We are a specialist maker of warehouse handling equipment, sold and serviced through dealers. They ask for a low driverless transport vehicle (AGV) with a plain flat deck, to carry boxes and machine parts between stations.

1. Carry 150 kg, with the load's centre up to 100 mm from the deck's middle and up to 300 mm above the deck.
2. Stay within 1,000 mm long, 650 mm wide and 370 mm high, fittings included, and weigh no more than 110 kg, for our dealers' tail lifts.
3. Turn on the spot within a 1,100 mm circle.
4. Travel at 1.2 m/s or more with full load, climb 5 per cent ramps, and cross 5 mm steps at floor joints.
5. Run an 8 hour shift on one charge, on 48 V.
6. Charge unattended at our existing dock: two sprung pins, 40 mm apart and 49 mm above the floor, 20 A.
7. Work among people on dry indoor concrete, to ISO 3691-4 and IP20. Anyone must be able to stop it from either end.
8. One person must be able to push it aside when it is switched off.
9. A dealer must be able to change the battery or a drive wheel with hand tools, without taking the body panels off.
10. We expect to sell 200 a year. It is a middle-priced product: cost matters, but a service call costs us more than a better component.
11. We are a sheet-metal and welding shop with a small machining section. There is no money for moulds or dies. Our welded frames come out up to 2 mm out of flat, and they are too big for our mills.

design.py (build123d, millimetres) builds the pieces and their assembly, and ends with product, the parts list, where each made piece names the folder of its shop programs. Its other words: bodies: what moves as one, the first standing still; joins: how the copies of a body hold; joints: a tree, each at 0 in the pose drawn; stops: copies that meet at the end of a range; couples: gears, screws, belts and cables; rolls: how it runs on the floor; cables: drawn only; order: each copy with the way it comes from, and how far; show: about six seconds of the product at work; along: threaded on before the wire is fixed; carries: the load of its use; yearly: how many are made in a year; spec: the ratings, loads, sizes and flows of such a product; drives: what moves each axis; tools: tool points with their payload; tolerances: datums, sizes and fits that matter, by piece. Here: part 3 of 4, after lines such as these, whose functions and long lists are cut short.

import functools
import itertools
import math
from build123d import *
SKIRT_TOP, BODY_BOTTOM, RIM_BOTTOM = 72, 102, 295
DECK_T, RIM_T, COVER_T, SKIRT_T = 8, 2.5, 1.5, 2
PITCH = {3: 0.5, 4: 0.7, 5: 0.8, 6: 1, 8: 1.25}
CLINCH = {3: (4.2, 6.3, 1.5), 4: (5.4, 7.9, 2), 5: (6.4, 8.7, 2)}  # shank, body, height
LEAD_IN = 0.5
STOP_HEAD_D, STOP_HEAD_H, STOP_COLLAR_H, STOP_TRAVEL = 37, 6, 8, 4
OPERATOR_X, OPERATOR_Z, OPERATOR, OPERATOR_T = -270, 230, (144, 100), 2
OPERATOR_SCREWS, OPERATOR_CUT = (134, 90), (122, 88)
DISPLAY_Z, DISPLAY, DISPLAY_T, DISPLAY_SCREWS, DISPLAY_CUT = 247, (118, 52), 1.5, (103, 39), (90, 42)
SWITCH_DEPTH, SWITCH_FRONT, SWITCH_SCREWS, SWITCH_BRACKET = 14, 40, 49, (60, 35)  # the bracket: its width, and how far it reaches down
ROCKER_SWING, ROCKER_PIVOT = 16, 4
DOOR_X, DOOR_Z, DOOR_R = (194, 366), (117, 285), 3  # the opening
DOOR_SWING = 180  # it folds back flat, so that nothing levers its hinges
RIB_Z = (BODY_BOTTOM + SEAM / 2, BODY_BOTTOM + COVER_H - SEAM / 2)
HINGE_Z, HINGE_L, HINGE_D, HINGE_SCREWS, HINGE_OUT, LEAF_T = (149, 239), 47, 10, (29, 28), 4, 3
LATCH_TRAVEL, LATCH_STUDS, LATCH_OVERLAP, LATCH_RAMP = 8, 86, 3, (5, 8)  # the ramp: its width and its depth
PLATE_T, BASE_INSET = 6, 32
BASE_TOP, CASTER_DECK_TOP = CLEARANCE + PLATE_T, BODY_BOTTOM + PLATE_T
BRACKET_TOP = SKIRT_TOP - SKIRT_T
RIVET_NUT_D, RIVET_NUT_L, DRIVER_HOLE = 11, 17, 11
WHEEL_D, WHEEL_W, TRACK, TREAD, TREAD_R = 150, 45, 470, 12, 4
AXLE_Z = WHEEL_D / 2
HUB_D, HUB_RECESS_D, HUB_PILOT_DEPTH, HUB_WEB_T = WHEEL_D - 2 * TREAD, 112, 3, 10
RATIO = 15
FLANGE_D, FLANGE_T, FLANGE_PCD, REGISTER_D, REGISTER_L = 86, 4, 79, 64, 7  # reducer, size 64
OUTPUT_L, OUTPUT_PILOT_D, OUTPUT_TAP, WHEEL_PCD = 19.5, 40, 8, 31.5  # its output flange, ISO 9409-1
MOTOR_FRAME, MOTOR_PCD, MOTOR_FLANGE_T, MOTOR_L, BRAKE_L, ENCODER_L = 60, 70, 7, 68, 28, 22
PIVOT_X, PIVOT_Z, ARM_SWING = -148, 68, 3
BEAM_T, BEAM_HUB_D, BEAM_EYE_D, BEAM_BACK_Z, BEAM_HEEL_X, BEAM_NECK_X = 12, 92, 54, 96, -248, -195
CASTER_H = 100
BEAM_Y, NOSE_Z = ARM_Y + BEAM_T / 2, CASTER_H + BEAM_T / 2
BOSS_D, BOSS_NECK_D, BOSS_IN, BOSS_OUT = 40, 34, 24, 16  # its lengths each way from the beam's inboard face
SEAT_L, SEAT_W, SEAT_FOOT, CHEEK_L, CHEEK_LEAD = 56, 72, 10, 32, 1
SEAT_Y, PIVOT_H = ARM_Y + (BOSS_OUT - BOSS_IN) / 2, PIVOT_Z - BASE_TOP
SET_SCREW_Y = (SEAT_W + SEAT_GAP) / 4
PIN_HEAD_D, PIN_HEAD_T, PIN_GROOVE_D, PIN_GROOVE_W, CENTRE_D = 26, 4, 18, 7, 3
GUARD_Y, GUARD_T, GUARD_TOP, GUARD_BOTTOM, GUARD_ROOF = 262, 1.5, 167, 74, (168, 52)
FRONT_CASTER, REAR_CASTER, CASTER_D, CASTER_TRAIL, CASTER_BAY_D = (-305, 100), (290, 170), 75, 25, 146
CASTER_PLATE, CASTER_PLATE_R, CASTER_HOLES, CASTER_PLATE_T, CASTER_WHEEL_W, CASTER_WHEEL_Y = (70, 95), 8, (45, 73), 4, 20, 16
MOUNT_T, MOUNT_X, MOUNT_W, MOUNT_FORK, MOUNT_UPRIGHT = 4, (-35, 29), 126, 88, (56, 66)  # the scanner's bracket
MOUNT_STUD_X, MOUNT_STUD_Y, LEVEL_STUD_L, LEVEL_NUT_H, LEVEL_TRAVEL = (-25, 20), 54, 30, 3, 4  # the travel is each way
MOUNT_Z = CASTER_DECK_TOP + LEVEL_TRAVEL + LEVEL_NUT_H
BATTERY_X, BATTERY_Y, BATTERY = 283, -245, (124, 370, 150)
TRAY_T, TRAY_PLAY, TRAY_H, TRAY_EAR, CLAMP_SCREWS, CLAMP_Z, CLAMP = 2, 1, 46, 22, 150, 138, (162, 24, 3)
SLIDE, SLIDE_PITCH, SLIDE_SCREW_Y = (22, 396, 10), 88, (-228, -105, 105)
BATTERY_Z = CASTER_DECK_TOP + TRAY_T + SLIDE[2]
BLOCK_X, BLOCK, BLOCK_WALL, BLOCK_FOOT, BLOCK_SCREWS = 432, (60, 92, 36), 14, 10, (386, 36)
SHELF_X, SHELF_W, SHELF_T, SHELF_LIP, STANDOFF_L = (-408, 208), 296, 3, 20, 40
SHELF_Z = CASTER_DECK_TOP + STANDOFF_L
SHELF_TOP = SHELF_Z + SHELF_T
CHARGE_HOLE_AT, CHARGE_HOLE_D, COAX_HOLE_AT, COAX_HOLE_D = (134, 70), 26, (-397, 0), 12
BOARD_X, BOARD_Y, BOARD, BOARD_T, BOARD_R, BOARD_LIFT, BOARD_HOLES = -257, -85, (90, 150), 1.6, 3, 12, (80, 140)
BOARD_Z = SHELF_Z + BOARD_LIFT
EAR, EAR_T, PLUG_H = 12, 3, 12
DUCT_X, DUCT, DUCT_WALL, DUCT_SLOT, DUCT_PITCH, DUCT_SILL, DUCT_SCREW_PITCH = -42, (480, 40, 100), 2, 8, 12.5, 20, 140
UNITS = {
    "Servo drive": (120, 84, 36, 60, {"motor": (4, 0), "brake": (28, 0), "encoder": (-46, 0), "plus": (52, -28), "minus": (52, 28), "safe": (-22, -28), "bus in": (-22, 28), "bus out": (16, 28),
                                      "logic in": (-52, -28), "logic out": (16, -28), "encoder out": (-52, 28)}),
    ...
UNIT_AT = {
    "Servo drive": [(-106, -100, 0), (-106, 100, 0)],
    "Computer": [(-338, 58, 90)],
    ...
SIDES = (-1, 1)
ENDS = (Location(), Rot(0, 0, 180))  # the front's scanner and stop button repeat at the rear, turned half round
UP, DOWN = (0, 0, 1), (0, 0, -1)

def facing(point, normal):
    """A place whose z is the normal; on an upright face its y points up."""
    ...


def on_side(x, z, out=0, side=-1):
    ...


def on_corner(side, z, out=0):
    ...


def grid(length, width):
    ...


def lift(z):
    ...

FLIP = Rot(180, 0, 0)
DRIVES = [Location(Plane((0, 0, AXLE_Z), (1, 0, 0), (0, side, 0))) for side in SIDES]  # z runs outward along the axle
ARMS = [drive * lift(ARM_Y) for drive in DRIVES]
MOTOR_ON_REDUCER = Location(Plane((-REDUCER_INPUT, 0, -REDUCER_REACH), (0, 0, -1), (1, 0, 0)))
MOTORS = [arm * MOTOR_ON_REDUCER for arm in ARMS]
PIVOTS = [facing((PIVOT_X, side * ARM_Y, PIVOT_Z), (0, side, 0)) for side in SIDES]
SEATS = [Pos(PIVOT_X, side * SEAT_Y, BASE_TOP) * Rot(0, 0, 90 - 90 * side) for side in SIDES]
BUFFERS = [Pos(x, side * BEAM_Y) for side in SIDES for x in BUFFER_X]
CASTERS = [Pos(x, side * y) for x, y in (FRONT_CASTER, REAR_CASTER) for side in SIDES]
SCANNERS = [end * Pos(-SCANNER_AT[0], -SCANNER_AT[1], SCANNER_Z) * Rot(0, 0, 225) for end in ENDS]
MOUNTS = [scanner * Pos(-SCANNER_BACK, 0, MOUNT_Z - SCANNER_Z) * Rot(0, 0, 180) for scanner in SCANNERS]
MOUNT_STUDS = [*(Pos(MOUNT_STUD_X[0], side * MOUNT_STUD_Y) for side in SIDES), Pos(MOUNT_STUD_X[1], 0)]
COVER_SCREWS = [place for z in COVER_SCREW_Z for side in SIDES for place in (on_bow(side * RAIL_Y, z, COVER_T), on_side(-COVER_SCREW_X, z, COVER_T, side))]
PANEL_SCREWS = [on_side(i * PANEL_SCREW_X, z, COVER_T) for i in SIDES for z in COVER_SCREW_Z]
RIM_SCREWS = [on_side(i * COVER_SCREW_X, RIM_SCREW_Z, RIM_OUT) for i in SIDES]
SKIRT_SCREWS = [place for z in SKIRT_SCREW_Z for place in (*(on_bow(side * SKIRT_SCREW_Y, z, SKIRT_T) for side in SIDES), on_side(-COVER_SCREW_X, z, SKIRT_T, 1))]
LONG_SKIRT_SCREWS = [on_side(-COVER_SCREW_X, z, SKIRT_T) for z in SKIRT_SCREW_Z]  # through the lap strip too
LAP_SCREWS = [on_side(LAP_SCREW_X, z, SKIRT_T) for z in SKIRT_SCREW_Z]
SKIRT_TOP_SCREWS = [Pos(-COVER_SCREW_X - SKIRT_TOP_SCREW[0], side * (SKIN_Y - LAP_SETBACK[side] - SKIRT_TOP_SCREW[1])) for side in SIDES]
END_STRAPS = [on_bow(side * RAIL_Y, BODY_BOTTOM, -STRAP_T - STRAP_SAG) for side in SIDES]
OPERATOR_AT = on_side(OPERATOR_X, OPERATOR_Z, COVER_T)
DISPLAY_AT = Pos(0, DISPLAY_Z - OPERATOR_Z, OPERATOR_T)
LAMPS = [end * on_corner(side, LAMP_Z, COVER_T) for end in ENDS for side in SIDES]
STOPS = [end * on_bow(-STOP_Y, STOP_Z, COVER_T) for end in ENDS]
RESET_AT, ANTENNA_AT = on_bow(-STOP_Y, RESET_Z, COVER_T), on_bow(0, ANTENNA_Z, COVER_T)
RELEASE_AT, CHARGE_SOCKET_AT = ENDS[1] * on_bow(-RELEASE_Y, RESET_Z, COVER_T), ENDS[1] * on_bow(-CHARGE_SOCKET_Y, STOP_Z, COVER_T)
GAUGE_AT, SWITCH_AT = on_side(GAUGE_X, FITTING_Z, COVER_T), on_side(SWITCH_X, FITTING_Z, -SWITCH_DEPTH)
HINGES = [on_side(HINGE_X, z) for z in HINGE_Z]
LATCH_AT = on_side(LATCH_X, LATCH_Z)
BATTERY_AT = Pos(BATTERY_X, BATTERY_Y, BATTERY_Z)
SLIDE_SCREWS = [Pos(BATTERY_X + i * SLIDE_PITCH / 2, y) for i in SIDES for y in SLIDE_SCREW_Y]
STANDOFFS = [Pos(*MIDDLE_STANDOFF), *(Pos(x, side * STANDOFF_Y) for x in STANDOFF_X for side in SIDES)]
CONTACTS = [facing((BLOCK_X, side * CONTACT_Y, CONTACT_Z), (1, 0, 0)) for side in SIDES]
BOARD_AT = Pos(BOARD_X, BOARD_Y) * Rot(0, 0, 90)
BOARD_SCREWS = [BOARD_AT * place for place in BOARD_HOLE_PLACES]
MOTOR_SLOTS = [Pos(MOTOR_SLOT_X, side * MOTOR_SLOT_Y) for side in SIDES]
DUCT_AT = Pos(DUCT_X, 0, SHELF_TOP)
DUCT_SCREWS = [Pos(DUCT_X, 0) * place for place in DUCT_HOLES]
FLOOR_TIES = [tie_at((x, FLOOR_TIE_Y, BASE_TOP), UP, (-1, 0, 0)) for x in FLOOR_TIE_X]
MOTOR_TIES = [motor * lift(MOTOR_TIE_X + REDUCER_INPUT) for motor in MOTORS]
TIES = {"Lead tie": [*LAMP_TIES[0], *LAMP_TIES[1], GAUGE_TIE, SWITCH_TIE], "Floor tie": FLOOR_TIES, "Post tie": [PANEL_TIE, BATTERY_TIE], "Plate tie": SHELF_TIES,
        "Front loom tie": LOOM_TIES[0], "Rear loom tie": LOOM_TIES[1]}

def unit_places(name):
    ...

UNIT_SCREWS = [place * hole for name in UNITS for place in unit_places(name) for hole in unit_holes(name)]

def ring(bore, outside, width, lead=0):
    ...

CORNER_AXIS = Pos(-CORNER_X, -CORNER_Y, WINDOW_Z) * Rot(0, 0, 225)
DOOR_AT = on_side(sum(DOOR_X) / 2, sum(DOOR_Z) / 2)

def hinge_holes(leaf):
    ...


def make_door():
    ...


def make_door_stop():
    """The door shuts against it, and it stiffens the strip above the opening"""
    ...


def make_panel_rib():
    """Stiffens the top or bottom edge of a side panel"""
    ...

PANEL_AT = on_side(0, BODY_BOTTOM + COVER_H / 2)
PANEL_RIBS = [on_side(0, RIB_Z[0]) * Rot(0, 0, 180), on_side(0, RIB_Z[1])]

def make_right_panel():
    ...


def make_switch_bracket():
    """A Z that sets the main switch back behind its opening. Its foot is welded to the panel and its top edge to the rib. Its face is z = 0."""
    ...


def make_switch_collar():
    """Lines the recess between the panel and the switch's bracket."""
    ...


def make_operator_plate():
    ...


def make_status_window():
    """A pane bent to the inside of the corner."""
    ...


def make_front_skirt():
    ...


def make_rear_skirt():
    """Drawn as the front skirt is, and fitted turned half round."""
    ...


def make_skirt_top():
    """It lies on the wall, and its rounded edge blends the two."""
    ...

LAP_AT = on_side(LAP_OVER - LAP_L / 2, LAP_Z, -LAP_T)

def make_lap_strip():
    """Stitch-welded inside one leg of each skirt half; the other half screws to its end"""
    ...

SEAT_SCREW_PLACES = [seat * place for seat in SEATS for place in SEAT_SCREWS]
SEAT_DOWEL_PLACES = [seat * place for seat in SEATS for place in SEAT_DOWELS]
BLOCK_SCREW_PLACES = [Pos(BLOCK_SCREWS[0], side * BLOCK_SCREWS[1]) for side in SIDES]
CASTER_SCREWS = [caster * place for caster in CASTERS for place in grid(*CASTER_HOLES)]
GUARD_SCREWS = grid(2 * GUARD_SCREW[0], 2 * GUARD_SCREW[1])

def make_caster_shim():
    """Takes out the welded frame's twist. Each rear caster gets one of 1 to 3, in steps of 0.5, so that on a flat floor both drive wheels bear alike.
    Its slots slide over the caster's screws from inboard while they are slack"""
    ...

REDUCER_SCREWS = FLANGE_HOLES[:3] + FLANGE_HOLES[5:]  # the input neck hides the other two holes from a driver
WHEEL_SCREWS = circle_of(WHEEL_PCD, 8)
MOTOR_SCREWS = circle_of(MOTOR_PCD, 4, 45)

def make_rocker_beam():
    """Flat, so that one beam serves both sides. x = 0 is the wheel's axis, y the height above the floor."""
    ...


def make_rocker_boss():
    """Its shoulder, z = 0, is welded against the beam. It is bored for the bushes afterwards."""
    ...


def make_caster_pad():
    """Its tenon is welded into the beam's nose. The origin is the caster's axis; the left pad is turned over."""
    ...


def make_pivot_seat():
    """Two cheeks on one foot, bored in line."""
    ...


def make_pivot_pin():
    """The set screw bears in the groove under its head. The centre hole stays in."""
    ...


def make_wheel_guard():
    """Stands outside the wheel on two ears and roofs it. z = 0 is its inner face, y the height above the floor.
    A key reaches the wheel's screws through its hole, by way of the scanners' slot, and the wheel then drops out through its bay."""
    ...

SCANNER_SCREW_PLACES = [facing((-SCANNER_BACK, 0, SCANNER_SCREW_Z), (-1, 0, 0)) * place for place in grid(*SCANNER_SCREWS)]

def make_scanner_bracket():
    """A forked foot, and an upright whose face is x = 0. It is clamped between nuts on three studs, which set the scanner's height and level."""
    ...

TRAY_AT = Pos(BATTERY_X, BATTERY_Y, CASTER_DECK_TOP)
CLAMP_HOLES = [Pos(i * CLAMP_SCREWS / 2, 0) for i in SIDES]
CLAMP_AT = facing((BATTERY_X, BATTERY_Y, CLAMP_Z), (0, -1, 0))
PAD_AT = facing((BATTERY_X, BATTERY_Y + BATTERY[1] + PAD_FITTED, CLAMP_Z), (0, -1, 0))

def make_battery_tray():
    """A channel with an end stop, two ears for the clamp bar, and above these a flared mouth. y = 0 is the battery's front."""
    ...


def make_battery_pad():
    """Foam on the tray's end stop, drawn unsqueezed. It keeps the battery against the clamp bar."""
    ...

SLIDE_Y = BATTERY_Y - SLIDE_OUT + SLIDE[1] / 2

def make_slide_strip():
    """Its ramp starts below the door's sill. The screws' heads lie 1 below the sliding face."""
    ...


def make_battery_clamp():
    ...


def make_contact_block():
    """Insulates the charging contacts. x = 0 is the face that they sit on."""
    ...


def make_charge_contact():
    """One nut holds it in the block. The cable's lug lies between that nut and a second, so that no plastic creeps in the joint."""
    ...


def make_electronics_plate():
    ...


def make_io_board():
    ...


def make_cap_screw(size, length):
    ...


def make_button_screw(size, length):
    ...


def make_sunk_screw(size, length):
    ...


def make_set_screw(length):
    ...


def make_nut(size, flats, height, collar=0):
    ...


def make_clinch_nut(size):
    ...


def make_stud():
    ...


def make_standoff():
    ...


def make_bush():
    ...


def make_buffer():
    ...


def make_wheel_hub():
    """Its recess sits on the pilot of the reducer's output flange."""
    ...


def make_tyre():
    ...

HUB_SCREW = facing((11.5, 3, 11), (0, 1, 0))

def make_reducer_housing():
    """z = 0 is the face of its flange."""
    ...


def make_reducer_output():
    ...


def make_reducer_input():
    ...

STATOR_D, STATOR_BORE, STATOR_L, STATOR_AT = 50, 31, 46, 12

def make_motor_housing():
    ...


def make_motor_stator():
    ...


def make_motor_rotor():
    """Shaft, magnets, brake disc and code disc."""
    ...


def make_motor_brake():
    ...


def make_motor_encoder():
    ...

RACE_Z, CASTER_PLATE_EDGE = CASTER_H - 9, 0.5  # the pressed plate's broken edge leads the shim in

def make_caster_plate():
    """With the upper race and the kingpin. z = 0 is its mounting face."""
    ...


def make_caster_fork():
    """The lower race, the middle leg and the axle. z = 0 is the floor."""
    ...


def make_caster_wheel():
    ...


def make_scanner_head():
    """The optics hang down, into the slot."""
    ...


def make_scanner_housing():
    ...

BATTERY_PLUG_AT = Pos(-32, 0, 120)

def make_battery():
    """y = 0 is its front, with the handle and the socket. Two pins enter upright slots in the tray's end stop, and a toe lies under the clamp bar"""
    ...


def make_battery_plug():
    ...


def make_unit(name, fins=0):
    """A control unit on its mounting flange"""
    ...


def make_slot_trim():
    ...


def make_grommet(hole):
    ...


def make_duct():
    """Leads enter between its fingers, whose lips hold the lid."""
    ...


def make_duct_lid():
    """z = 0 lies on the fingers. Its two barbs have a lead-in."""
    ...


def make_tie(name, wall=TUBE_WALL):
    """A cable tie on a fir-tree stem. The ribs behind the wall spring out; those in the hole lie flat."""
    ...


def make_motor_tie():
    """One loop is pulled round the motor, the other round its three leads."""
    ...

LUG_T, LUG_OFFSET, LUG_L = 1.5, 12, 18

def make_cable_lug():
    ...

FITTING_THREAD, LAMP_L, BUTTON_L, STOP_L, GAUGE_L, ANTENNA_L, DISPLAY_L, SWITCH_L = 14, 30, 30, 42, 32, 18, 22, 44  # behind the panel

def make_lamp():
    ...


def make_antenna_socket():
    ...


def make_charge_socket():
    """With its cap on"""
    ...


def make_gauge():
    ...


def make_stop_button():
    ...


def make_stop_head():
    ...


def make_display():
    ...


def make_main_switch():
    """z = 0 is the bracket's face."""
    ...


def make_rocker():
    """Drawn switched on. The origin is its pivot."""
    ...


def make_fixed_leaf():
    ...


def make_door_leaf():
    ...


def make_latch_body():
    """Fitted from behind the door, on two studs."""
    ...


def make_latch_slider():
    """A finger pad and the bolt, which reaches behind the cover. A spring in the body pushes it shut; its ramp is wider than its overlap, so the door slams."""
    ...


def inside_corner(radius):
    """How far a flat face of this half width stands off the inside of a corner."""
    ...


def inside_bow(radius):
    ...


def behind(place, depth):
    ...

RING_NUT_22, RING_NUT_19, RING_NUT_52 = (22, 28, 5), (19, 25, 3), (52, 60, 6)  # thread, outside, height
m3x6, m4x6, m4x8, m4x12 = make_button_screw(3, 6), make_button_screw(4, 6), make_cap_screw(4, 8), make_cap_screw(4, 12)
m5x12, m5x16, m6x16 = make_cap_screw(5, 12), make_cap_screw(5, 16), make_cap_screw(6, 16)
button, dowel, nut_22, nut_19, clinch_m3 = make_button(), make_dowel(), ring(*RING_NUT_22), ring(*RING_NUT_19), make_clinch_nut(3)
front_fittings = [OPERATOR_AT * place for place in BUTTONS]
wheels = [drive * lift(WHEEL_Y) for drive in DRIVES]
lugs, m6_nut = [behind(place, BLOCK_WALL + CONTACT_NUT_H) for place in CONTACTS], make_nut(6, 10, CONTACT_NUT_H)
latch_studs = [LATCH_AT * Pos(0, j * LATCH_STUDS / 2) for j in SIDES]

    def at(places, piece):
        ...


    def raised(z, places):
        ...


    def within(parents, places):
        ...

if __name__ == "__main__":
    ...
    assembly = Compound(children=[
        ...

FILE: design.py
        ENDS[1] * PANEL_AT * make_right_panel(),  # Right panel-1
        *at(within(ENDS, PANEL_RIBS), make_panel_rib()),  # Panel rib
        *at(within(ENDS, COVER_SCREWS), m4x6),  # Cover screw, thread lock
        *at(within(ENDS, PANEL_SCREWS), m4x6),  # Panel screw, thread lock
        *at(within(ENDS, [CORNER_AXIS]), make_status_window()),  # Status window
        *at(LAMPS, make_lamp()),  # Amber lamp
        *at([behind(lamp, COVER_T + inside_corner(RING_NUT_22[1] / 2)) for lamp in LAMPS], nut_22),  # Lamp nut
        *at(STOPS, make_stop_button()),  # Stop button
        *at(STOPS, make_stop_head()),  # Stop button head
        *at([behind(stop, COVER_T + inside_bow(RING_NUT_22[1] / 2)) for stop in STOPS], nut_22),  # Stop button nut
        RESET_AT * button,  # Reset button-1
        behind(RESET_AT, COVER_T + inside_bow(RING_NUT_19[1] / 2)) * nut_19,  # Reset button nut-1
        RELEASE_AT * button,  # Release button-1
        behind(RELEASE_AT, COVER_T + inside_bow(RING_NUT_19[1] / 2)) * nut_19,  # Release button nut-1
        CHARGE_SOCKET_AT * make_charge_socket(),  # Charge socket-1
        behind(CHARGE_SOCKET_AT, COVER_T + inside_bow(RING_NUT_22[1] / 2)) * nut_22,  # Socket nut-1
        ANTENNA_AT * make_antenna_socket(),  # Antenna socket-1
        behind(ANTENNA_AT, COVER_T + inside_bow(8)) * make_nut(10, 14, 3),  # Antenna nut-1
        OPERATOR_AT * make_operator_plate(),  # Operator plate-1
        *at(within([OPERATOR_AT * lift(OPERATOR_T)], grid(*OPERATOR_SCREWS)), m3x6),  # Operator screw, thread lock
        *at(within([behind(OPERATOR_AT, COVER_T)], grid(*OPERATOR_SCREWS)), clinch_m3),  # Operator nut
        OPERATOR_AT * DISPLAY_AT * make_display(),  # Display-1
        *at(within([OPERATOR_AT * DISPLAY_AT * lift(DISPLAY_T)], grid(*DISPLAY_SCREWS)), m3x6),  # Display screw, thread lock
        *at(within([behind(OPERATOR_AT * DISPLAY_AT, OPERATOR_T)], grid(*DISPLAY_SCREWS)), clinch_m3),  # Display nut
        front_fittings[0] * button,  # White button-1
        front_fittings[1] * button,  # Green button-1
        front_fittings[2] * button,  # Yellow button-1
        *at([behind(place, OPERATOR_T) for place in front_fittings], nut_19),  # Button nut
        GAUGE_AT * make_gauge(),  # Battery gauge-1
        behind(GAUGE_AT, COVER_T) * ring(*RING_NUT_52),  # Gauge nut-1
        SWITCH_AT * make_switch_bracket(),  # Switch bracket-1
        SWITCH_AT * make_switch_collar(),  # Switch collar-1
        SWITCH_AT * make_main_switch(),  # Main switch-1
        SWITCH_AT * lift(ROCKER_PIVOT) * make_rocker(),  # Main switch rocker-1
        *at([SWITCH_AT * Pos(0, j * SWITCH_SCREWS / 2) for j in SIDES], m3x6),  # Switch screw, thread lock

        DOOR_AT * make_door(),  # Door-1
        on_side(sum(DOOR_X) / 2, RIB_Z[1]) * make_door_stop(),  # Door stop-1
        *at(HINGES, make_fixed_leaf()),  # Hinge fixed leaf
        *at(HINGES, make_door_leaf()),  # Hinge door leaf
        *at(within([hinge * lift(COVER_T) for hinge in HINGES], hinge_holes(-1)), m3x6),  # Hinge screw, thread lock
        *at(within([hinge * lift(COVER_T) for hinge in HINGES], hinge_holes(1)), m3x6),  # Door screw, thread lock
        LATCH_AT * make_latch_body(),  # Latch body-1
        LATCH_AT * make_latch_slider(),  # Latch slider-1
        *at([behind(place, -COVER_T) for place in latch_studs], make_stud()),  # Latch stud
        *at([behind(place, 3) for place in latch_studs], make_nut(3, 5.5, 2.4, 1.6)),  # Latch nut

        ENDS[0] * make_front_skirt(),  # Front skirt-1
        ENDS[1] * make_rear_skirt(),  # Rear skirt-1
        *at(raised(BRACKET_TOP, ENDS), make_skirt_top()),  # Skirt top
        *at(within(ENDS, [LAP_AT]), make_lap_strip()),  # Lap strip
        *at(within(ENDS, SKIRT_SCREWS + LAP_SCREWS), m4x6),  # Skirt screw, thread lock
        *at(within(ENDS, LONG_SKIRT_SCREWS), make_button_screw(4, 10)),  # Long skirt screw, thread lock
        *at(raised(SKIRT_TOP, within(ENDS, SKIRT_TOP_SCREWS)), m4x6),  # Skirt top screw, thread lock

        *at(raised(CASTER_H, [caster * turn for caster, turn in zip(CASTERS[2:], ENDS[::-1])]), make_caster_shim()),  # Caster shim
        *at(raised(CASTER_H, CASTERS), make_caster_plate()),  # Caster plate
        *at(CASTERS, make_caster_fork()),  # Caster fork
        *at(within(CASTERS, [facing((CASTER_TRAIL, j * CASTER_WHEEL_Y, CASTER_D / 2), (0, 1, 0)) for j in SIDES]), make_caster_wheel()),  # Caster wheel
        *at([lift(CASTER_H - CASTER_PLATE_T) * place * FLIP for place in CASTER_SCREWS], make_cap_screw(6, 12)),  # Caster screw, thread lock

        *at(SEATS, make_pivot_seat()),  # Pivot seat
        *at(raised(-PLATE_T, SEAT_DOWEL_PLACES), dowel),  # Seat dowel
        *at(raised(SEAT_FOOT, SEAT_SCREW_PLACES), m6x16),  # Seat screw, thread lock
        *at(within(SEATS, [facing((0, SEAT_W / 2, PIVOT_H), (0, 1, 0))]), make_pivot_pin()),  # Pivot pin
        *at(within(SEATS, [Pos(0, SET_SCREW_Y, PIVOT_H + PIN_GROOVE_D / 2 + 10)]), make_set_screw(10)),  # Pin set screw, thread lock

        *at([facing((0, side * BEAM_Y + BEAM_T / 2, 0), (0, -1, 0)) for side in SIDES], make_rocker_beam()),  # Rocker beam
        *at(PIVOTS, make_rocker_boss()),  # Rocker boss
        *at([caster * lift(NOSE_Z) * turn for caster, turn in zip(CASTERS, (FLIP, Location()))], make_caster_pad()),  # Caster pad
        *at(within(PIVOTS, [lift(-BOSS_IN) * FLIP, lift(BOSS_OUT)]), make_bush()),  # Pivot bush
        *at(raised(BASE_TOP, BUFFERS), make_buffer()),  # Rocker buffer
        *at(wheels, make_wheel_hub()),  # Wheel hub
        *at(wheels, make_tyre()),  # Tyre
        *at(within(wheels, raised(HUB_PILOT_DEPTH + HUB_WEB_T, WHEEL_SCREWS)), m5x16),  # Wheel screw, thread lock
        *at(ARMS, make_reducer_housing()),  # Reducer housing
        *at(ARMS, make_reducer_output()),  # Reducer output
        *at(MOTORS, make_reducer_input()),  # Reducer input
        *at(within(MOTORS, [HUB_SCREW]), m4x12),  # Hub screw, thread lock
        *at([behind(place, FLANGE_T) for place in within(ARMS, REDUCER_SCREWS)], m4x12),  # Reducer screw, thread lock
        *at(MOTORS, make_motor_housing()),  # Motor housing
        *at(within(MOTORS, [lift(-STATOR_AT - STATOR_L)]), make_motor_stator()),  # Motor stator
        *at(MOTORS, make_motor_rotor()),  # Motor rotor
        *at(within(MOTORS, [lift(-MOTOR_L)]), make_motor_brake()),  # Motor brake
        *at(within(MOTORS, [lift(-MOTOR_L - BRAKE_L)]), make_motor_encoder()),  # Motor encoder
        *at([behind(place, MOTOR_FLANGE_T) for place in within(MOTORS, MOTOR_SCREWS)], m5x16),  # Motor screw, thread lock
        *at([facing((0, j * GUARD_Y, 0), (0, j, 0)) for j in SIDES], make_wheel_guard()),  # Wheel guard
        *at(raised(CASTER_DECK_TOP + GUARD_T, GUARD_SCREWS), m4x8),  # Guard screw, thread lock

        *at(SCANNERS, make_scanner_head()),  # Safety scanner head
        *at(SCANNERS, make_scanner_housing()),  # Safety scanner housing
        *at(MOUNTS, make_scanner_bracket()),  # Scanner bracket
        *at([place * lift(MOUNT_T) for place in within(SCANNERS, SCANNER_SCREW_PLACES)], m5x12),  # Scanner screw, thread lock
        *at(raised(BODY_BOTTOM + LEAD_IN + LEVEL_STUD_L - MOUNT_Z, within(MOUNTS, MOUNT_STUDS)), make_set_screw(LEVEL_STUD_L)),  # Levelling screw, thread lock
        *at(raised(-LEVEL_NUT_H, within(MOUNTS, MOUNT_STUDS)), make_nut(6, 10, LEVEL_NUT_H)),  # Levelling nut
        *at(raised(MOUNT_T, within(MOUNTS, MOUNT_STUDS)), make_nut(6, 10, 5.2, 1.8)),  # Bracket nut

        TRAY_AT * make_battery_tray(),  # Battery tray-1
        *at([Pos(BATTERY_X + i * SLIDE_PITCH / 2, SLIDE_Y, CASTER_DECK_TOP + TRAY_T) for i in SIDES], make_slide_strip()),  # Slide strip
        *at(raised(BATTERY_Z - 1, SLIDE_SCREWS), make_sunk_screw(5, 16)),  # Slide screw, thread lock
        PAD_AT * make_battery_pad(),  # Battery pad-1
        BATTERY_AT * make_battery(),  # Battery-1
        BATTERY_AT * BATTERY_PLUG_AT * make_battery_plug(),  # Battery plug-1
        CLAMP_AT * make_battery_clamp(),  # Battery clamp-1
        *at(within([CLAMP_AT * lift(CLAMP[2])], CLAMP_HOLES), make_cap_screw(5, 8)),  # Clamp screw, thread lock
        *at(within([behind(CLAMP_AT, TRAY_T)], CLAMP_HOLES), make_clinch_nut(5)),  # Clamp nut
        Pos(BLOCK_X, 0, BASE_TOP) * make_contact_block(),  # Contact block-1
        *at(raised(BASE_TOP + BLOCK_FOOT, BLOCK_SCREW_PLACES), m5x16),  # Block screw, thread lock
        *at(CONTACTS, make_charge_contact()),  # Charge contact
        *at([behind(place, BLOCK_WALL) for place in CONTACTS], m6_nut),  # Contact nut
        *at(lugs, make_cable_lug()),  # Cable lug
        *at([lug * lift(LUG_T) for lug in lugs], m6_nut),  # Lug nut

        *at(raised(CASTER_DECK_TOP, STANDOFFS), make_standoff()),  # Standoff
        lift(SHELF_Z) * make_electronics_plate(),  # Electronics plate-1
        *at(raised(SHELF_TOP, STANDOFFS), m5x12),  # Plate screw, thread lock
        *at(raised(SHELF_Z, MOTOR_SLOTS), make_slot_trim()),  # Slot grommet
        Pos(*CHARGE_HOLE_AT, SHELF_Z) * make_grommet(CHARGE_HOLE_D),  # Grommet-1
        Pos(*COAX_HOLE_AT, SHELF_Z) * make_grommet(COAX_HOLE_D),  # Coax grommet-1
        *at(unit_places("Servo drive"), make_unit("Servo drive")),  # Servo drive
        *at(unit_places("Computer"), make_unit("Computer", 8)),  # Computer
        *at(unit_places("Safety controller"), make_unit("Safety controller")),  # Safety controller
        *at(unit_places("Network switch"), make_unit("Network switch")),  # Network switch
        *at(unit_places("Wireless client"), make_unit("Wireless client")),  # Wireless client
        *at(unit_places("Inertial sensor"), make_unit("Inertial sensor")),  # Inertial sensor
        *at(unit_places("Converter"), make_unit("Converter")),  # Converter
        *at(unit_places("Contactor"), make_unit("Contactor")),  # Contactor
        *at(unit_places("Precharge resistor"), make_unit("Precharge resistor")),  # Precharge resistor
        *at(unit_places("Charge diode"), make_unit("Charge diode")),  # Charge diode
        *at(unit_places("Brake relay"), make_unit("Brake relay")),  # Brake relay
        *at(unit_places("Brake release"), make_unit("Brake release")),  # Brake release
        *at(unit_places("Fuse holder"), make_unit("Fuse holder")),  # Fuse holder
        *at(unit_places("Control fuse holder"), make_unit("Control fuse holder")),  # Control fuse holder
        *at(unit_places("Minus block"), make_unit("Minus block")),  # Minus block
        *at(raised(EAR_T, UNIT_SCREWS), m4x8),  # Unit screw, thread lock
        *at([behind(place, SHELF_T) for place in UNIT_SCREWS], make_clinch_nut(4)),  # Unit nut
        lift(BOARD_Z) * BOARD_AT * make_io_board(),  # IO board-1
        *at(raised(SHELF_Z, BOARD_SCREWS), ring(3, CLINCH[3][0], BOARD_LIFT)),  # Board standoff
        *at(raised(BOARD_Z + BOARD_T, BOARD_SCREWS), m3x6),  # Board screw, thread lock

        DUCT_AT * make_duct(),  # Wiring duct-1
        DUCT_AT * lift(DUCT[2]) * make_duct_lid(),  # Duct lid-1
        *at(raised(SHELF_TOP + DUCT_WALL, DUCT_SCREWS), m4x8),  # Duct screw, thread lock
        *at([behind(place, 0) for place in raised(SHELF_Z, DUCT_SCREWS)], make_clinch_nut(4)),  # Duct nut
        *at(TIES["Lead tie"], make_tie("Lead tie")),  # Lead tie
        *at(TIES["Floor tie"], make_tie("Floor tie", PLATE_T)),  # Floor tie
        *at(TIES["Post tie"], make_tie("Post tie")),  # Post tie
        *at(TIES["Plate tie"], make_tie("Plate tie", SHELF_T)),  # Plate tie
        *at(TIES["Front loom tie"], make_tie("Front loom tie")),  # Front loom tie
        *at(TIES["Rear loom tie"], make_tie("Rear loom tie")),  # Rear loom tie
        *at(MOTOR_TIES, make_motor_tie()),  # Motor tie
    ])


# ---------------------------------------------------------------- product
def listed_as(name):
    """The whole robot shakes, so every screw has a locking patch on its thread."""
    return f"{name}, thread lock" if name.endswith("screw") else name


def copies(name, first, last=None):
    return [f"{listed_as(name)}-{k}" for k in range(first, (last or first) + 1)]


def share(k, **counts):
    """The k-th set (from 0) of copies of these pieces, so many to a set."""
    return [copy for name, count in counts.items() for copy in copies(name.replace("_", " "), k * count + 1, (k + 1) * count)]


def point(place):
    return list(place.position)


def way(place, sign=1):
    return list(place.z_axis.direction * sign)


def made(name, material, finish, **more):
    return {name: {"folder": name.lower().replace(" ", "_"), "material": material, "finish": finish, **more}}


def bought(name, what, finish=None, grams=None, **more):
    return {listed_as(name): {"bought": what, **({"finish": finish} if finish else {}), **({"grams": grams} if grams else {}), **more}}


def thread(size, start, end, place=Location(), male=False, pitch=None):
    return {"male": male, "d": size, "pitch": pitch or PITCH[size], "from": point(place * lift(start)), "to": point(place * lift(end))}


def fitting_thread(size, pitch=1):
    return {"threads": [thread(size, 0, -FITTING_THREAD, male=True, pitch=pitch)]}


def nut_thread(size, height, pitch=1):
    return {"threads": [thread(size, 0, height, pitch=pitch)]}


def put(names, direction, travel, **more):
    return {"put": [names] if isinstance(names, str) else names, "from": list(direction), "travel": travel, **more}


def screw_in(name, places, first=1, travel=12):
    """One step for each direction that these screws come from."""
    steps = {}
    for k, place in enumerate(places, first):
        steps.setdefault(tuple(round(v, 4) for v in way(place)), []).extend(copies(name, k))
    return [put(names, direction, travel) for direction, names in steps.items()]


def group(name, first, *steps):
    return {"group": name, "steps": [{"put": [first] if isinstance(first, str) else first}, *steps]}


FRONT, REAR, LEFT, RIGHT = (-1, 0, 0), (1, 0, 0), (0, -1, 0), (0, 1, 0)
NAMES = ("left", "right")
CASTER_NAMES = ("front left", "front right", "rear left", "rear right")
S235, DC01, AL5052, AL6061 = "mild steel S235", "steel DC01", "aluminium 5052-H32", "aluminium 6061-T6"
BODY_PAINT, DECK_PAINT, BLACK_PAINT, FRAME_PAINT = "#d6dad9 paint", "#303131 paint", "#1b1b1b paint", "#25272a paint"
MOTOR = "brushless servo motor 48 V 400 W 3000 rpm 1.27 N m, 60 flange, with 24 V brake set to 0.8 to 1.0 N m and safety-rated sin/cos encoder"
REDUCER = "right-angle planetary reducer 15:1, size 64, 44 N m, ISO 9409-1 output flange on its own bearings, 2400 N radial"
WHEEL = "drive wheel 150 x 45, 200 kg, non-marking cast polyurethane on an aluminium hub for an ISO 9409-1 flange"
# The casters lead static charge to the floor, from the frame's bare threads through their screws, races and treads.
CASTER = "twin-wheel swivel castor 75 mm, 100 high, 100 kg, antistatic polyurethane of 10 megohm at most, sealed ball bearings"
SCANNER = "safety laser scanner 270 degrees, protective range 3 m, 24 V 4 W, switched field sets"
STOP = "emergency stop button 22 mm, twist release, three NC contacts"
HINGE = "concealed-leaf door hinge 47 mm, 180 degrees"
LATCH_UNIT = "flush slam latch 36 x 71 with sprung bolt"
SWITCH = "main switch, DC rocker breaker 60 V 50 A, with an auxiliary contact that is closed only when off"
PUSH = "push button 19 mm, 24 V, one NO contact"

pieces = {}
for entry in (
    *[made(name, S235, FRAME_PAINT) for name in ("Base plate", "Front deck", "Caster deck", "Front post", "Post", "Short post", "Post gusset", "Long rail", "Cross rail", "Outrigger", "Side strap", "End strap", "Skirt bracket")],
    *[made(name, AL5052, DECK_PAINT) for name in ("Deck plate", "Deck rim")],
    *[made(name, DC01, BODY_PAINT) for name in ("Front cover", "Rear cover", "Left panel", "Right panel", "Panel rib", "Door", "Door stop", "Switch bracket")],
    *[made(name, DC01, BLACK_PAINT) for name in ("Front skirt", "Rear skirt", "Skirt top", "Wheel guard")],
    made("Lap strip", S235, BLACK_PAINT),
    made("Switch collar", S235, BODY_PAINT),
    made("Operator plate", AL5052, "#5d6064 paint"),
    made("Status window", "PC", "clear"),
    *[made(name, S235, FRAME_PAINT) for name in ("Rocker beam", "Rocker boss", "Caster pad")],
    made("Pivot seat", AL6061, "black anodised aluminium"),
    made("Scanner bracket", S235, "zinc steel"),
    made("Pivot pin", "alloy steel 42CrMo4", "blackened steel"),
    made("Slide strip", "acetal (POM)", "white plastic"),
    made("Contact block", "acetal (POM)", "black plastic"),
    made("Charge contact", "brass C360", "nickel"),
    made("Battery tray", DC01, FRAME_PAINT),
    made("Battery pad", "foam", "black rubber"),
    made("Battery clamp", S235, "zinc steel"),
    made("Electronics plate", AL5052, "aluminium"),
    made("IO board", "FR4", "green plastic"),
    made("Caster shim", S235, "zinc steel"),

    bought("Deck screw", "ISO7380 M8x20", "blackened steel"),
    *[bought(name, "ISO7380 M4x6", "blackened steel") for name in ("Cover screw", "Skirt screw")],
    *[bought(name, "ISO7380 M4x6", "zinc steel") for name in ("Panel screw", "Skirt top screw")],
    bought("Long skirt screw", "ISO7380 M4x10", "zinc steel"),
    *[bought(name, "ISO7380 M3x6", "blackened steel") for name in ("Display screw", "Hinge screw", "Door screw", "Switch screw")],
    *[bought(name, "ISO7380 M3x6", "zinc steel") for name in ("Operator screw", "Board screw")],
    bought("Rim screw", "ISO7380 M3x8", "zinc steel"),
    *[bought(name, "ISO4762 M4x8") for name in ("Guard screw", "Unit screw", "Duct screw")],
    *[bought(name, "ISO4762 M5x12") for name in ("Plate screw", "Scanner screw")],
    *[bought(name, "ISO4762 M5x16", "blackened steel") for name in ("Motor screw", "Wheel screw", "Block screw")],
    bought("Seat screw", "ISO4762 M6x16"),
    *[bought(name, "ISO4762 M4x12") for name in ("Hub screw", "Reducer screw")],
    bought("Clamp screw", "ISO4762 M5x8"),
    bought("Caster screw", "ISO4762 M6x12"),
    bought("Slide screw", "ISO10642 M5x16"),
    bought("Pin set screw", "ISO4026 M6x10"),
    *[bought(name, "ISO4032 M6") for name in ("Contact nut", "Lug nut")],
    bought("Latch nut", "ISO10511 M3"),
    bought("Latch stud", "STUD M3x10", BODY_PAINT),
    *[bought(name, "CLINCH M3") for name in ("Operator nut", "Display nut")],
    *[bought(name, "CLINCH M4") for name in ("Unit nut", "Duct nut")],
    bought("Clamp nut", "CLINCH M5"),
    bought("Board standoff", "STANDOFF M3x12"),
    bought("Seat dowel", "ISO2338 6x12"),
    bought("Levelling screw", "ISO4026 M6x30"),
    bought("Levelling nut", "ISO4035 M6"),
    bought("Bracket nut", "ISO7040 M6"),
    bought("Rivet nut", "blind rivet nut M8, flush head", "zinc steel", 6, material="steel", threads=[thread(8, -6, -RIVET_NUT_L)]),
    bought("Standoff", "hexagon spacer M5 x 40, male and female", "zinc steel", 25, material="steel", threads=[thread(5, 0, -PLATE_T, male=True), thread(5, STANDOFF_L, STANDOFF_L - 12)]),

    bought("Pivot bush", "flanged sintered bronze bush 20 x 26 x 16, ISO 2795", "bronze", 28, material="sintered bronze"),
    bought("Rocker buffer", "rubber buffer 25 x 15 with M6 stud", "black rubber", 14, material="rubber", threads=[thread(6, 0, -PLATE_T, male=True)]),
    bought("Wheel hub", WHEEL, "black anodised aluminium", 640, material="aluminium"),
    bought("Tyre", WHEEL, "#2a2a2a plastic", 280, material="polyurethane"),
    bought("Reducer housing", REDUCER, "aluminium", 1400, threads=[thread(5, 0, 10, MOTOR_ON_REDUCER * place) for place in MOTOR_SCREWS]),
    bought("Reducer output", REDUCER, "steel", 650, threads=[thread(5, OUTPUT_L, OUTPUT_L - OUTPUT_TAP, place) for place in WHEEL_SCREWS]),
    bought("Reducer input", REDUCER, "steel", 130, threads=[thread(4, -3.5, -15, HUB_SCREW)]),
    bought("Motor housing", MOTOR, "black paint", 380),
    bought("Motor stator", MOTOR, "copper", 450),
    bought("Motor rotor", MOTOR, "steel", 370),
    bought("Motor brake", MOTOR, "dark grey paint", 400),
    bought("Motor encoder", MOTOR, "black plastic", 100),
    bought("Caster plate", CASTER, "zinc steel", 330),
    bought("Caster fork", CASTER, "zinc steel", 380),
    bought("Caster wheel", CASTER, "#2a2a2a plastic", 120),

    bought("Safety scanner head", SCANNER, "#c9cbd0 plastic", 150),
    bought("Safety scanner housing", SCANNER, "#c9cbd0 plastic", 650, threads=[thread(5, 0, -10, place) for place in SCANNER_SCREW_PLACES]),
    bought("Battery", "lithium iron phosphate battery 48 V 24 Ah, with protection board and thermistor", "#34373b paint", 10500),
    bought("Battery plug", "keyed battery plug 50 A with signal pins", "#c0281e plastic", 70),
    bought("Cable lug", "angled ring lug M6 for 6 mm2", "copper", 6, material="copper"),
    bought("Servo drive", "servo drive 48 V 12 A, 36 A peak, CANopen, safe torque off, separate 24 V for logic and brake, encoder pass-through", "#33363b paint", 420),
    bought("Computer", "fanless navigation computer 24 V 25 W", "aluminium", 1100),
    bought("Safety controller", "safety controller 24 V 7 W, two channels, two safe encoder inputs, Ethernet", "#e8c21a plastic", 380),
    bought("Network switch", "Ethernet switch 24 V 2 W, five ports", "#2f5f8f paint", 140),
    bought("Wireless client", "wireless client 24 V 4 W with outside antenna", "#8b9096 paint", 180),
    bought("Inertial sensor", "inertial sensor, six axes, CAN", "#d06a1a paint", 45),
    bought("Converter", "DC converter 48 V to 24 V 200 W, with an adjustable, latching low-voltage cut-off", "aluminium", 480),
    bought("Contactor", "DC contactor 60 V 80 A, coil 24 V with suppressor, mirror contact", "black plastic", 190),
    bought("Precharge resistor", "aluminium-housed resistor 22 ohm 50 W", "aluminium", 35),
    bought("Charge diode", "ideal diode 60 V 30 A, two inputs", "aluminium", 70),
    bought("Brake relay", "two-channel safety relay, coils 24 V 2 W, force-guided, two paths of two NO contacts in series, 3 A, with suppressors and mirror contacts", "#e8c21a plastic", 130),
    bought("Brake release", "brake release module 48 V to 24 V 1 A, fused, fed through four enabling contacts in series, two changeover outputs and a signal contact", "#8b9096 plastic", 110),
    bought("Fuse holder", "fuse holder with fuse 58 V 40 A", "#7a1d1d plastic", 60),
    bought("Control fuse holder", "fuse holder with fuse 58 V 7.5 A", "#7a1d1d plastic", 35),
    bought("Minus block", "covered distribution block 100 A", "#1f3f8f plastic", 80),
    bought("Slot grommet", "oblong rubber grommet 80 x 28", "black rubber", 7, material="rubber"),
    bought("Grommet", "rubber grommet 26", "black rubber", 3, material="rubber"),
    bought("Coax grommet", "rubber grommet 12", "black rubber", 1, material="rubber"),
    bought("Wiring duct", "slotted wiring duct 40 x 100, 480 long", "#8b9096 plastic", 200, material="PVC"),
    bought("Duct lid", "snap-on lid for a wiring duct 40 wide, 480 long", "#8b9096 plastic", 45, material="PVC"),
    bought("Loading mark", "self-adhesive ring of floor-marking film, 200 outside, 180 inside", "white plastic", 1.7, material="PVC"),
    *[bought(name, "fir-tree cable tie 4.8 x 150, for a 4.8 hole", "black plastic", 1.5, material="PA6") for name in TIES],
    bought("Motor tie", "double-loop cable tie 4.8 x 380", "black plastic", 2.5, material="PA6"),

    bought("Amber lamp", "amber LED lamp 22 mm, 24 V 0.5 W", "#f6a93b plastic", 14, **fitting_thread(22)),
    bought("Stop button", STOP, "#7d1218 plastic", 35, **fitting_thread(22)),
    bought("Stop button head", STOP, "#d81f2e plastic", 12),
    *[bought(name, "panel ring nut M22 x 1", "black plastic", 2, **nut_thread(22, RING_NUT_22[2])) for name in ("Lamp nut", "Stop button nut", "Socket nut")],
    *[bought(name, PUSH, finish, 18, **fitting_thread(19)) for name, finish in (("Reset button", "#ececea plastic"), ("White button", "white plastic"), ("Green button", "#58b847 plastic"), ("Yellow button", "#ece93a plastic"))],
    *[bought(name, "panel ring nut M19 x 1", "zinc steel", 4, **nut_thread(19, RING_NUT_19[2])) for name in ("Reset button nut", "Release button nut", "Button nut")],
    bought("Release button", "hold-to-run push button 19 mm, spring return, flush, 60 V 1 A, one NO contact", "#2a4fa0 plastic", 18, **fitting_thread(19)),
    bought("Charge socket", "keyed charging socket 60 V 20 A, two poles and an NC pilot contact that the plug opens, with cap", "black plastic", 25, **fitting_thread(22)),
    bought("Antenna socket", "bulkhead antenna socket with stub antenna", "brass", 30, material="brass", **fitting_thread(10, 0.75)),
    bought("Antenna nut", "panel nut M10 x 0.75", "brass", 3, material="brass", **nut_thread(10, 3, 0.75)),
    bought("Display", "status display 24 V 2 W, CAN", "#d6dad9 plastic", 110),
    bought("Battery gauge", "battery gauge 52 mm, 48 V", "#1c1c1c plastic", 70, **fitting_thread(52, 1.5)),
    bought("Gauge nut", "panel ring nut M52 x 1.5", "black plastic", 6, **nut_thread(52, RING_NUT_52[2], 1.5)),
    bought("Main switch", SWITCH, "#151515 plastic", 130, threads=[thread(3, -COVER_T, -COVER_T - 6, Pos(0, j * SWITCH_SCREWS / 2)) for j in SIDES]),
    bought("Main switch rocker", SWITCH, "#151515 plastic", 5),
    bought("Hinge fixed leaf", HINGE, "#3c4043 paint", 28, threads=[thread(3, 0, -LEAF_T, place) for place in hinge_holes(-1)]),
    bought("Hinge door leaf", HINGE, "#3c4043 paint", 26, threads=[thread(3, 0, -LEAF_T, place) for place in hinge_holes(1)]),
    bought("Latch body", LATCH_UNIT, "#62676a paint", 80),
    bought("Latch slider", LATCH_UNIT, "#767c80 paint", 30),
):
    pieces |= entry

bodies, joints, stops, couples, drives, joins = {"frame": []}, [], [], [], [], []
LOWER_DECKS = ("Front deck-1", "Caster deck-1")
GROMMETS = [*copies("Slot grommet", 1, 2), "Grommet-1", "Coax grommet-1"]

# MIG-welded frame
for k, (i, j) in enumerate([(0, 0), (0, 1), (1, 0), (1, 1)], 1):
    post, rail, deck = f"Post-{j + 1}" if i else f"Front post-{j + 1}", f"Long rail-{j + 1}", LOWER_DECKS[i]
    end_strap = f"End strap-{2 * i + (j if i == 0 else 1 - j) + 1}"
    joins += [[a, b, "weld"] for a, b in ((post, "Base plate-1"), (post, deck), (post, rail if i else f"Outrigger-{k}"), (f"Cross rail-{i + 1}", rail), (f"Outrigger-{k}", rail),
                                          (f"Side strap-{k}", f"Outrigger-{k}"), (f"Side strap-{k}", deck), (end_strap, rail), (end_strap, deck))]
    joins += [[f"Rivet nut-{k}", rail, "crimp"], [f"Rivet nut-{k + 4}", f"Outrigger-{k}", "crimp"]]
joins += [[bracket, "Base plate-1", "weld"] for bracket in copies("Skirt bracket", 1, 8)]
for k, deck in enumerate(LOWER_DECKS, 1):
    joins += [[f"Short post-{k}", "Base plate-1", "weld"], [f"Short post-{k}", deck, "weld"], [f"Post gusset-{k}", "Base plate-1", "weld"], [f"Post gusset-{k}", f"Front post-{k}", "weld"]]
# TIG-welded deck and skirt; lap strips, ribs, door stop, switch bracket and collar are stitched on
joins += [[a, b, "weld"] for a, b in (("Deck rim-1", "Deck plate-1"), ("Deck rim-2", "Deck plate-1"), ("Deck rim-1", "Deck rim-2"), ("Skirt top-1", "Front skirt-1"), ("Skirt top-2", "Rear skirt-1"),
                                      ("Lap strip-1", "Front skirt-1"), ("Lap strip-2", "Rear skirt-1"), ("Door stop-1", "Rear cover-1"), ("Switch bracket-1", "Left panel-1"),
                                      ("Switch bracket-1", "Panel rib-2"), ("Switch collar-1", "Left panel-1"))]
joins += [[rib, panel, "weld"] for k, panel in enumerate(("Left panel-1", "Right panel-1")) for rib in share(k, Panel_rib=2)]
joins += [["Status window-1", "Front cover-1", "glue"], ["Status window-2", "Rear cover-1", "glue"], ["Battery pad-1", "Battery tray-1", "glue"], ["Loading mark-1", "Deck plate-1", "glue"], ["Duct lid-1", "Wiring duct-1", "snap"]]
joins += [[grommet, "Electronics plate-1", "snap"] for grommet in GROMMETS]
for name, hosts in (("Lead tie", [*["Long rail-2"] * 3, "Cross rail-1", *["Long rail-1"] * 3, "Cross rail-2", *["Long rail-1"] * 2]),
                    ("Floor tie", ["Base plate-1"] * 3), ("Post tie", ["Front post-1", "Post-1"]), ("Plate tie", ["Electronics plate-1"] * 2),
                    ("Front loom tie", [*["Long rail-1"] * 2, "Cross rail-1"]), ("Rear loom tie", [*["Long rail-2"] * 2, "Cross rail-2"])):
    joins += [[f"{name}-{k}", host, "snap"] for k, host in enumerate(hosts, 1)]
joins += [["Battery plug-1", "Battery-1", "press"]]  # its sprung contacts and its latch hold it, and a hand pulls it out
for name, count, sheet in (("Seat dowel", 4, "Base plate"), ("Operator nut", 4, "Front cover"), ("Display nut", 4, "Operator plate"), ("Latch stud", 2, "Door"), ("Clamp nut", 2, "Battery tray"),
                           ("Unit nut", len(UNIT_SCREWS), "Electronics plate"), ("Duct nut", len(DUCT_SCREWS), "Electronics plate"), ("Board standoff", 6, "Electronics plate")):
    joins += [[copy, f"{sheet}-1", "press"] for copy in copies(name, 1, count)]

for k, (name, side) in enumerate(zip(NAMES, SIDES)):
    n = k + 1
    arm, wheel, rotor = f"{name} rocker", f"{name} wheel", f"{name} rotor"
    bodies[arm] = share(k, Rocker_beam=1, Rocker_boss=1, Caster_pad=1, Pivot_bush=2, Caster_plate=1, Caster_screw=4,
                        Reducer_housing=1, Reducer_screw=len(REDUCER_SCREWS), Motor_housing=1, Motor_stator=1, Motor_brake=1, Motor_encoder=1, Motor_screw=4, Motor_tie=1)
    bodies[wheel] = share(k, Reducer_output=1, Wheel_hub=1, Tyre=1, Wheel_screw=len(WHEEL_SCREWS))
    bodies[rotor] = share(k, Motor_rotor=1, Reducer_input=1, Hub_screw=1)
    # The floor's push on wheel and caster is the load that holds the rocker.
    joints += [{"name": arm, "type": "hinge", "on": "frame", "moves": arm, "at": [PIVOT_X, side * SEAT_Y, PIVOT_Z], "axis": [0, -1, 0], "range": [-ARM_SWING, ARM_SWING], "holds_by": "load"},
               {"name": wheel, "type": "hinge", "on": arm, "moves": wheel, "at": [0, side * TRACK / 2, AXLE_Z], "axis": [0, -1, 0]},
               {"name": rotor, "type": "hinge", "on": arm, "moves": rotor, "at": point(MOTORS[k]), "axis": [1, 0, 0]}]
    stops += [{"joint": arm, "at": end, "between": [f"Rocker beam-{n}", buffer]} for end, buffer in zip((ARM_SWING, -ARM_SWING), share(k, Rocker_buffer=2))]
    couples += [{"follows": rotor, "drive": wheel, "ratio": side * RATIO, "between": [f"Reducer input-{n}", f"Reducer output-{n}"], "unit": True}]
    # The motor gives 1.27 N m through a reducer of 90 % efficiency, whose limit is the peak. Top speed is 1.4 m/s.
    drives += [{"joint": wheel, "by": [f"Motor stator-{n}", f"Motor rotor-{n}"], "rated": 17, "peak": 44, "speed": 1070, "brake": True}]
    joins += [[copy, f"Rocker beam-{n}", "weld"] for copy in share(k, Rocker_boss=1, Caster_pad=1)]
    joins += [[copy, f"Rocker boss-{n}", "press"] for copy in share(k, Pivot_bush=2)]
    joins += [[f"Reducer input-{n}", f"Motor rotor-{n}", "clamp"], [f"Motor tie-{n}", f"Motor housing-{n}", "tie"]]

rolling = [[f"{name} wheel", f"Tyre-{k}"] for k, name in enumerate(NAMES, 1)]
for k, (name, caster) in enumerate(zip(CASTER_NAMES, CASTERS)):
    swivel, carrier = f"{name} swivel", f"{NAMES[k]} rocker" if k < 2 else "frame"
    bodies[swivel] = share(k, Caster_fork=1)
    joints += [{"name": swivel, "type": "hinge", "on": carrier, "moves": swivel, "at": point(caster * lift(RACE_Z)), "axis": list(UP)}]
    for letter, j, copy in zip("ab", SIDES, share(k, Caster_wheel=2)):
        wheel = f"{name} caster wheel {letter}"
        bodies[wheel] = [copy]
        joints += [{"name": wheel, "type": "hinge", "on": swivel, "moves": wheel, "at": point(caster * Pos(CASTER_TRAIL, j * CASTER_WHEEL_Y, CASTER_D / 2)), "axis": [0, -1, 0]}]
        rolling += [[wheel, copy]]

bodies["door"] = share(0, Door=1, Hinge_door_leaf=2, Door_screw=4, Latch_body=1, Latch_stud=2, Latch_nut=2)
bodies["latch"], bodies["main switch"] = ["Latch slider-1"], ["Main switch rocker-1"]
joints += [
    {"name": "door", "type": "hinge", "on": "frame", "moves": "door", "at": point(HINGES[0] * lift(HINGE_OUT)), "axis": list(DOWN), "range": [0, DOOR_SWING], "after": {"latch": LATCH_TRAVEL}, "holds_by": "hand"},
    {"name": "latch", "type": "slide", "on": "door", "moves": "latch", "at": point(LATCH_AT), "axis": list(FRONT), "range": [0, LATCH_TRAVEL], "holds_by": ["Latch slider-1", "Latch body-1"]},
    {"name": "main switch", "type": "hinge", "on": "frame", "moves": "main switch", "at": point(SWITCH_AT * lift(ROCKER_PIVOT)), "axis": list(FRONT), "range": [0, ROCKER_SWING],
     "holds_by": ["Main switch rocker-1", "Main switch-1"]}]
stops += [{"joint": "door", "at": 0, "between": ["Door-1", "Door stop-1"]}, {"joint": "door", "at": DOOR_SWING, "between": ["Latch body-1", "Battery gauge-1"]}]
for k, name in enumerate(("front stop", "rear stop")):
    bodies[name] = share(k, Stop_button_head=1)
    joints += [{"name": name, "type": "slide", "on": "frame", "moves": name, "at": point(STOPS[k]), "axis": way(STOPS[k], -1), "range": [0, STOP_TRAVEL], "holds_by": share(k, Stop_button_head=1, Stop_button=1)}]


def drive_module(k):
    """Built on the bench. It goes in over the front deck, outward, and down between the cheeks of its seat."""
    n, out, back = k + 1, way(DRIVES[k]), way(DRIVES[k], -1)
    return [
        group(f"gearmotor {n}", share(k, Reducer_housing=1, Reducer_output=1, Reducer_input=1),
              put(share(k, Motor_housing=1, Motor_stator=1, Motor_rotor=1, Motor_brake=1, Motor_encoder=1), FRONT, 40), put(share(k, Motor_screw=4), FRONT, 20),
              put(copies("Hub screw", n), way(MOTORS[k] * HUB_SCREW), 45), {"put": [f"Motor tie-{n}"], "in_place": "tied"}),
        group(f"drive {n}", f"Rocker beam-{n}", put(f"Rocker boss-{n}", back, 20), put(f"Caster pad-{n}", back, 20), put(f"Pivot bush-{2 * k + 1}", back, 20), put(f"Pivot bush-{2 * k + 2}", out, 20),
              put(f"@gearmotor {n}", back, 25), put(share(k, Reducer_screw=len(REDUCER_SCREWS)), back, 15),
              put(share(k, Wheel_hub=1, Tyre=1), out, 10), put(share(k, Wheel_screw=len(WHEEL_SCREWS)), out, 50)),
        {"put": [f"@drive {n}"], "path": [[0, 0, 112], [0, -SIDES[k] * 110, 0], [-560, 0, 0]]},
        put(f"Pivot pin-{n}", out, 85), put(copies("Pin set screw", n), UP, 15),
        put(f"Wheel guard-{n}", UP, 255), put([*copies("Guard screw", n), *copies("Guard screw", n + 2)], UP, 12)]


def fitting(name, nut, place, travel=50):
    """A fitting goes through its panel from outside, and its nut follows from behind."""
    return [put(name, way(place), travel), put(nut, way(place, -1), travel)]


def cover_fittings(k):
    return [put(f"Status window-{k + 1}", way(ENDS[k] * on_corner(-1, 0), -1), 20),
            *(step for i in (2 * k, 2 * k + 1) for step in fitting(f"Amber lamp-{i + 1}", f"Lamp nut-{i + 1}", LAMPS[i])),
            *fitting(share(k, Stop_button=1, Stop_button_head=1), f"Stop button nut-{k + 1}", STOPS[k])]


order = [
    {"put": ["Base plate-1"]},
    put([*copies("Front post", 1, 2), *copies("Post", 1, 2), *copies("Short post", 1, 2), *copies("Skirt bracket", 1, 8)], UP, 30), put(copies("Post gusset", 1, 2), UP, 30),
    put("Front deck-1", UP, 225), put("Caster deck-1", REAR, 70),
    put(copies("Long rail", 1, 2), UP, 30), put([*copies("Cross rail", 1, 2), *copies("Outrigger", 1, 4)], UP, 30),
    put(["Side strap-1", "Side strap-3"], LEFT, 20), put(["Side strap-2", "Side strap-4"], RIGHT, 20),
    *(put(f"End strap-{k}", way(place), 20) for k, place in enumerate([end * place for end in ENDS for place in END_STRAPS], 1)),
    put(copies("Rivet nut", 1, 8), UP, 25),
    put(copies("Seat dowel", 1, 4), DOWN, 15), put(copies("Floor tie", 1, len(FLOOR_TIES)), UP, 10),
    *(put(copy, DOWN, 10) for name in ("Lead tie", "Front loom tie", "Rear loom tie") for copy in copies(name, 1, len(TIES[name]))), put(copies("Post tie", 1, 2), FRONT, 10),
    put(copies("Rocker buffer", 1, 4), UP, 310),
    *({"put": share(k, Pivot_seat=1), "path": [[0, 0, 90], [60, -side * 80, 0], [0, 0, 210]]} for k, side in enumerate(SIDES)), put(copies("Seat screw", 1, 8), UP, 300),
    *drive_module(0), *drive_module(1),
    *(put(share(k, Caster_plate=1, Caster_fork=1, Caster_wheel=2), DOWN, 105) for k in range(4)),
    put(copies("Caster screw", 1, 16), DOWN, 15), put("Caster shim-1", RIGHT, 100), put("Caster shim-2", LEFT, 100),
    group("contacts", "Contact block-1", put(copies("Charge contact", 1, 2), REAR, 30), *(put(copies(name, 1, 2), FRONT, 15) for name in ("Contact nut", "Cable lug", "Lug nut"))),
    put("@contacts", REAR, 80), put(copies("Block screw", 1, 2), UP, 90),
    put(copies("Levelling screw", 1, 6), UP, 12), put(copies("Levelling nut", 1, 6), UP, 25),
    *(step for k in (0, 1) for step in (
        group(f"scanner {k + 1}", share(k, Safety_scanner_housing=1, Safety_scanner_head=1), put(f"Scanner bracket-{k + 1}", way(SCANNERS[k] * SCANNER_SCREW_PLACES[0]), 60),
              put(share(k, Scanner_screw=4), way(SCANNERS[k] * SCANNER_SCREW_PLACES[0]), 15)),
        {"put": [f"@scanner {k + 1}"], "path": [[0, 0, 20], way(SCANNERS[k] * SCANNER_SCREW_PLACES[0], -160)]}, put(share(k, Bracket_nut=3), UP, 20))),
    put(copies("Standoff", 1, len(STANDOFFS)), UP, 12),

    group("electronics", "Electronics plate-1", put([*copies("Unit nut", 1, len(UNIT_SCREWS)), *copies("Duct nut", 1, len(DUCT_SCREWS)), *copies("Board standoff", 1, 6)], DOWN, 15),
          put(GROMMETS, UP, 10), put(copies("Plate tie", 1, 2), DOWN, 10),
          put([copy for name in UNITS for copy in copies(name, 1, len(UNIT_AT[name]))], UP, 20), put(copies("Unit screw", 1, len(UNIT_SCREWS)), UP, 12),
          put("IO board-1", UP, 20), put(copies("Board screw", 1, 6), UP, 10), put("Wiring duct-1", UP, 70), put(copies("Duct screw", 1, len(DUCT_SCREWS)), UP, 110)),
    {"put": ["@electronics"], "path": [[0, 0, 6], [-660, 0, 0]]}, put(copies("Plate screw", 1, len(STANDOFFS)), UP, 12),
    group("tray", "Battery tray-1", put(copies("Clamp nut", 1, 2), RIGHT, 10), put("Battery pad-1", LEFT, 10)),
    {"put": ["@tray"], "path": [[0, 0, 15], [0, -420, 0]]}, put(copies("Slide strip", 1, 2), UP, 20), put(copies("Slide screw", 1, 6), UP, 25),
    {"put": ["Duct lid-1"], "path": [[0, 0, 10], [-660, 0, 0]]},
    put("Battery-1", LEFT, 420), put("Battery clamp-1", LEFT, 50), put(copies("Clamp screw", 1, 2), LEFT, 15), put("Battery plug-1", LEFT, 50),
    group("front skirt", "Front skirt-1", put("Skirt top-1", UP, 20), put("Lap strip-1", RIGHT, 20)),
    group("rear skirt", "Rear skirt-1", put("Skirt top-2", UP, 20), put("Lap strip-2", LEFT, 20)),
    put("@front skirt", FRONT, 470), put("@rear skirt", REAR, 470),
    *screw_in("Skirt screw", [end * place for end in ENDS for place in SKIRT_SCREWS + LAP_SCREWS]), *screw_in("Long skirt screw", [end * place for end in ENDS for place in LONG_SKIRT_SCREWS]),
    put(copies("Skirt top screw", 1, 4), UP, 270),
    group("operator panel", "Operator plate-1", put(copies("Display nut", 1, 4), RIGHT, 10), put("Display-1", LEFT, 45), put(copies("Display screw", 1, 4), LEFT, 10),
          put(["White button-1", "Green button-1", "Yellow button-1"], LEFT, 40), put(copies("Button nut", 1, 3), RIGHT, 40)),
    group("front cover", "Front cover-1", put(copies("Operator nut", 1, 4), RIGHT, 10), *cover_fittings(0), *fitting("Reset button-1", "Reset button nut-1", RESET_AT),
          *fitting("Antenna socket-1", "Antenna nut-1", ANTENNA_AT), put("@operator panel", LEFT, 50), put(copies("Operator screw", 1, 4), LEFT, 10)),
    group("door", "Door-1", put(copies("Latch stud", 1, 2), LEFT, 15)),
    group("rear cover", "Rear cover-1", put("Door stop-1", RIGHT, 10), *cover_fittings(1), *fitting("Release button-1", "Release button nut-1", RELEASE_AT),
          *fitting("Charge socket-1", "Socket nut-1", CHARGE_SOCKET_AT), put("@door", LEFT, 30),
          *(put(share(k, Hinge_fixed_leaf=1, Hinge_door_leaf=1), RIGHT, 20) for k in (0, 1)), put([*copies("Hinge screw", 1, 4), *copies("Door screw", 1, 4)], LEFT, 10),
          put(["Latch body-1", "Latch slider-1"], RIGHT, 20), put(copies("Latch nut", 1, 2), RIGHT, 15)),
    group("right panel", "Right panel-1", put(copies("Panel rib", 3, 4), LEFT, 20)),
    group("left panel", "Left panel-1", put(copies("Panel rib", 1, 2), RIGHT, 20), put("Switch collar-1", RIGHT, 20), put("Switch bracket-1", RIGHT, 20), put(["Main switch-1", "Main switch rocker-1"], RIGHT, 20), put(copies("Switch screw", 1, 2), LEFT, 20),
          *fitting("Battery gauge-1", "Gauge nut-1", GAUGE_AT)),
    put("@front cover", FRONT, 280), put("@rear cover", REAR, 280), put("@left panel", LEFT, 80), put("@right panel", RIGHT, 30),
    *screw_in("Cover screw", [end * place for end in ENDS for place in COVER_SCREWS]), *screw_in("Panel screw", [end * place for end in ENDS for place in PANEL_SCREWS]),
    group("deck", "Deck plate-1", put("Deck rim-1", DOWN, 30), put("Deck rim-2", DOWN, 30), put("Loading mark-1", UP, 10)),
    put("@deck", UP, 50), put(copies("Deck screw", 1, 8), UP, 25), *screw_in("Rim screw", [end * place for end in ENDS for place in RIM_SCREWS]),
]
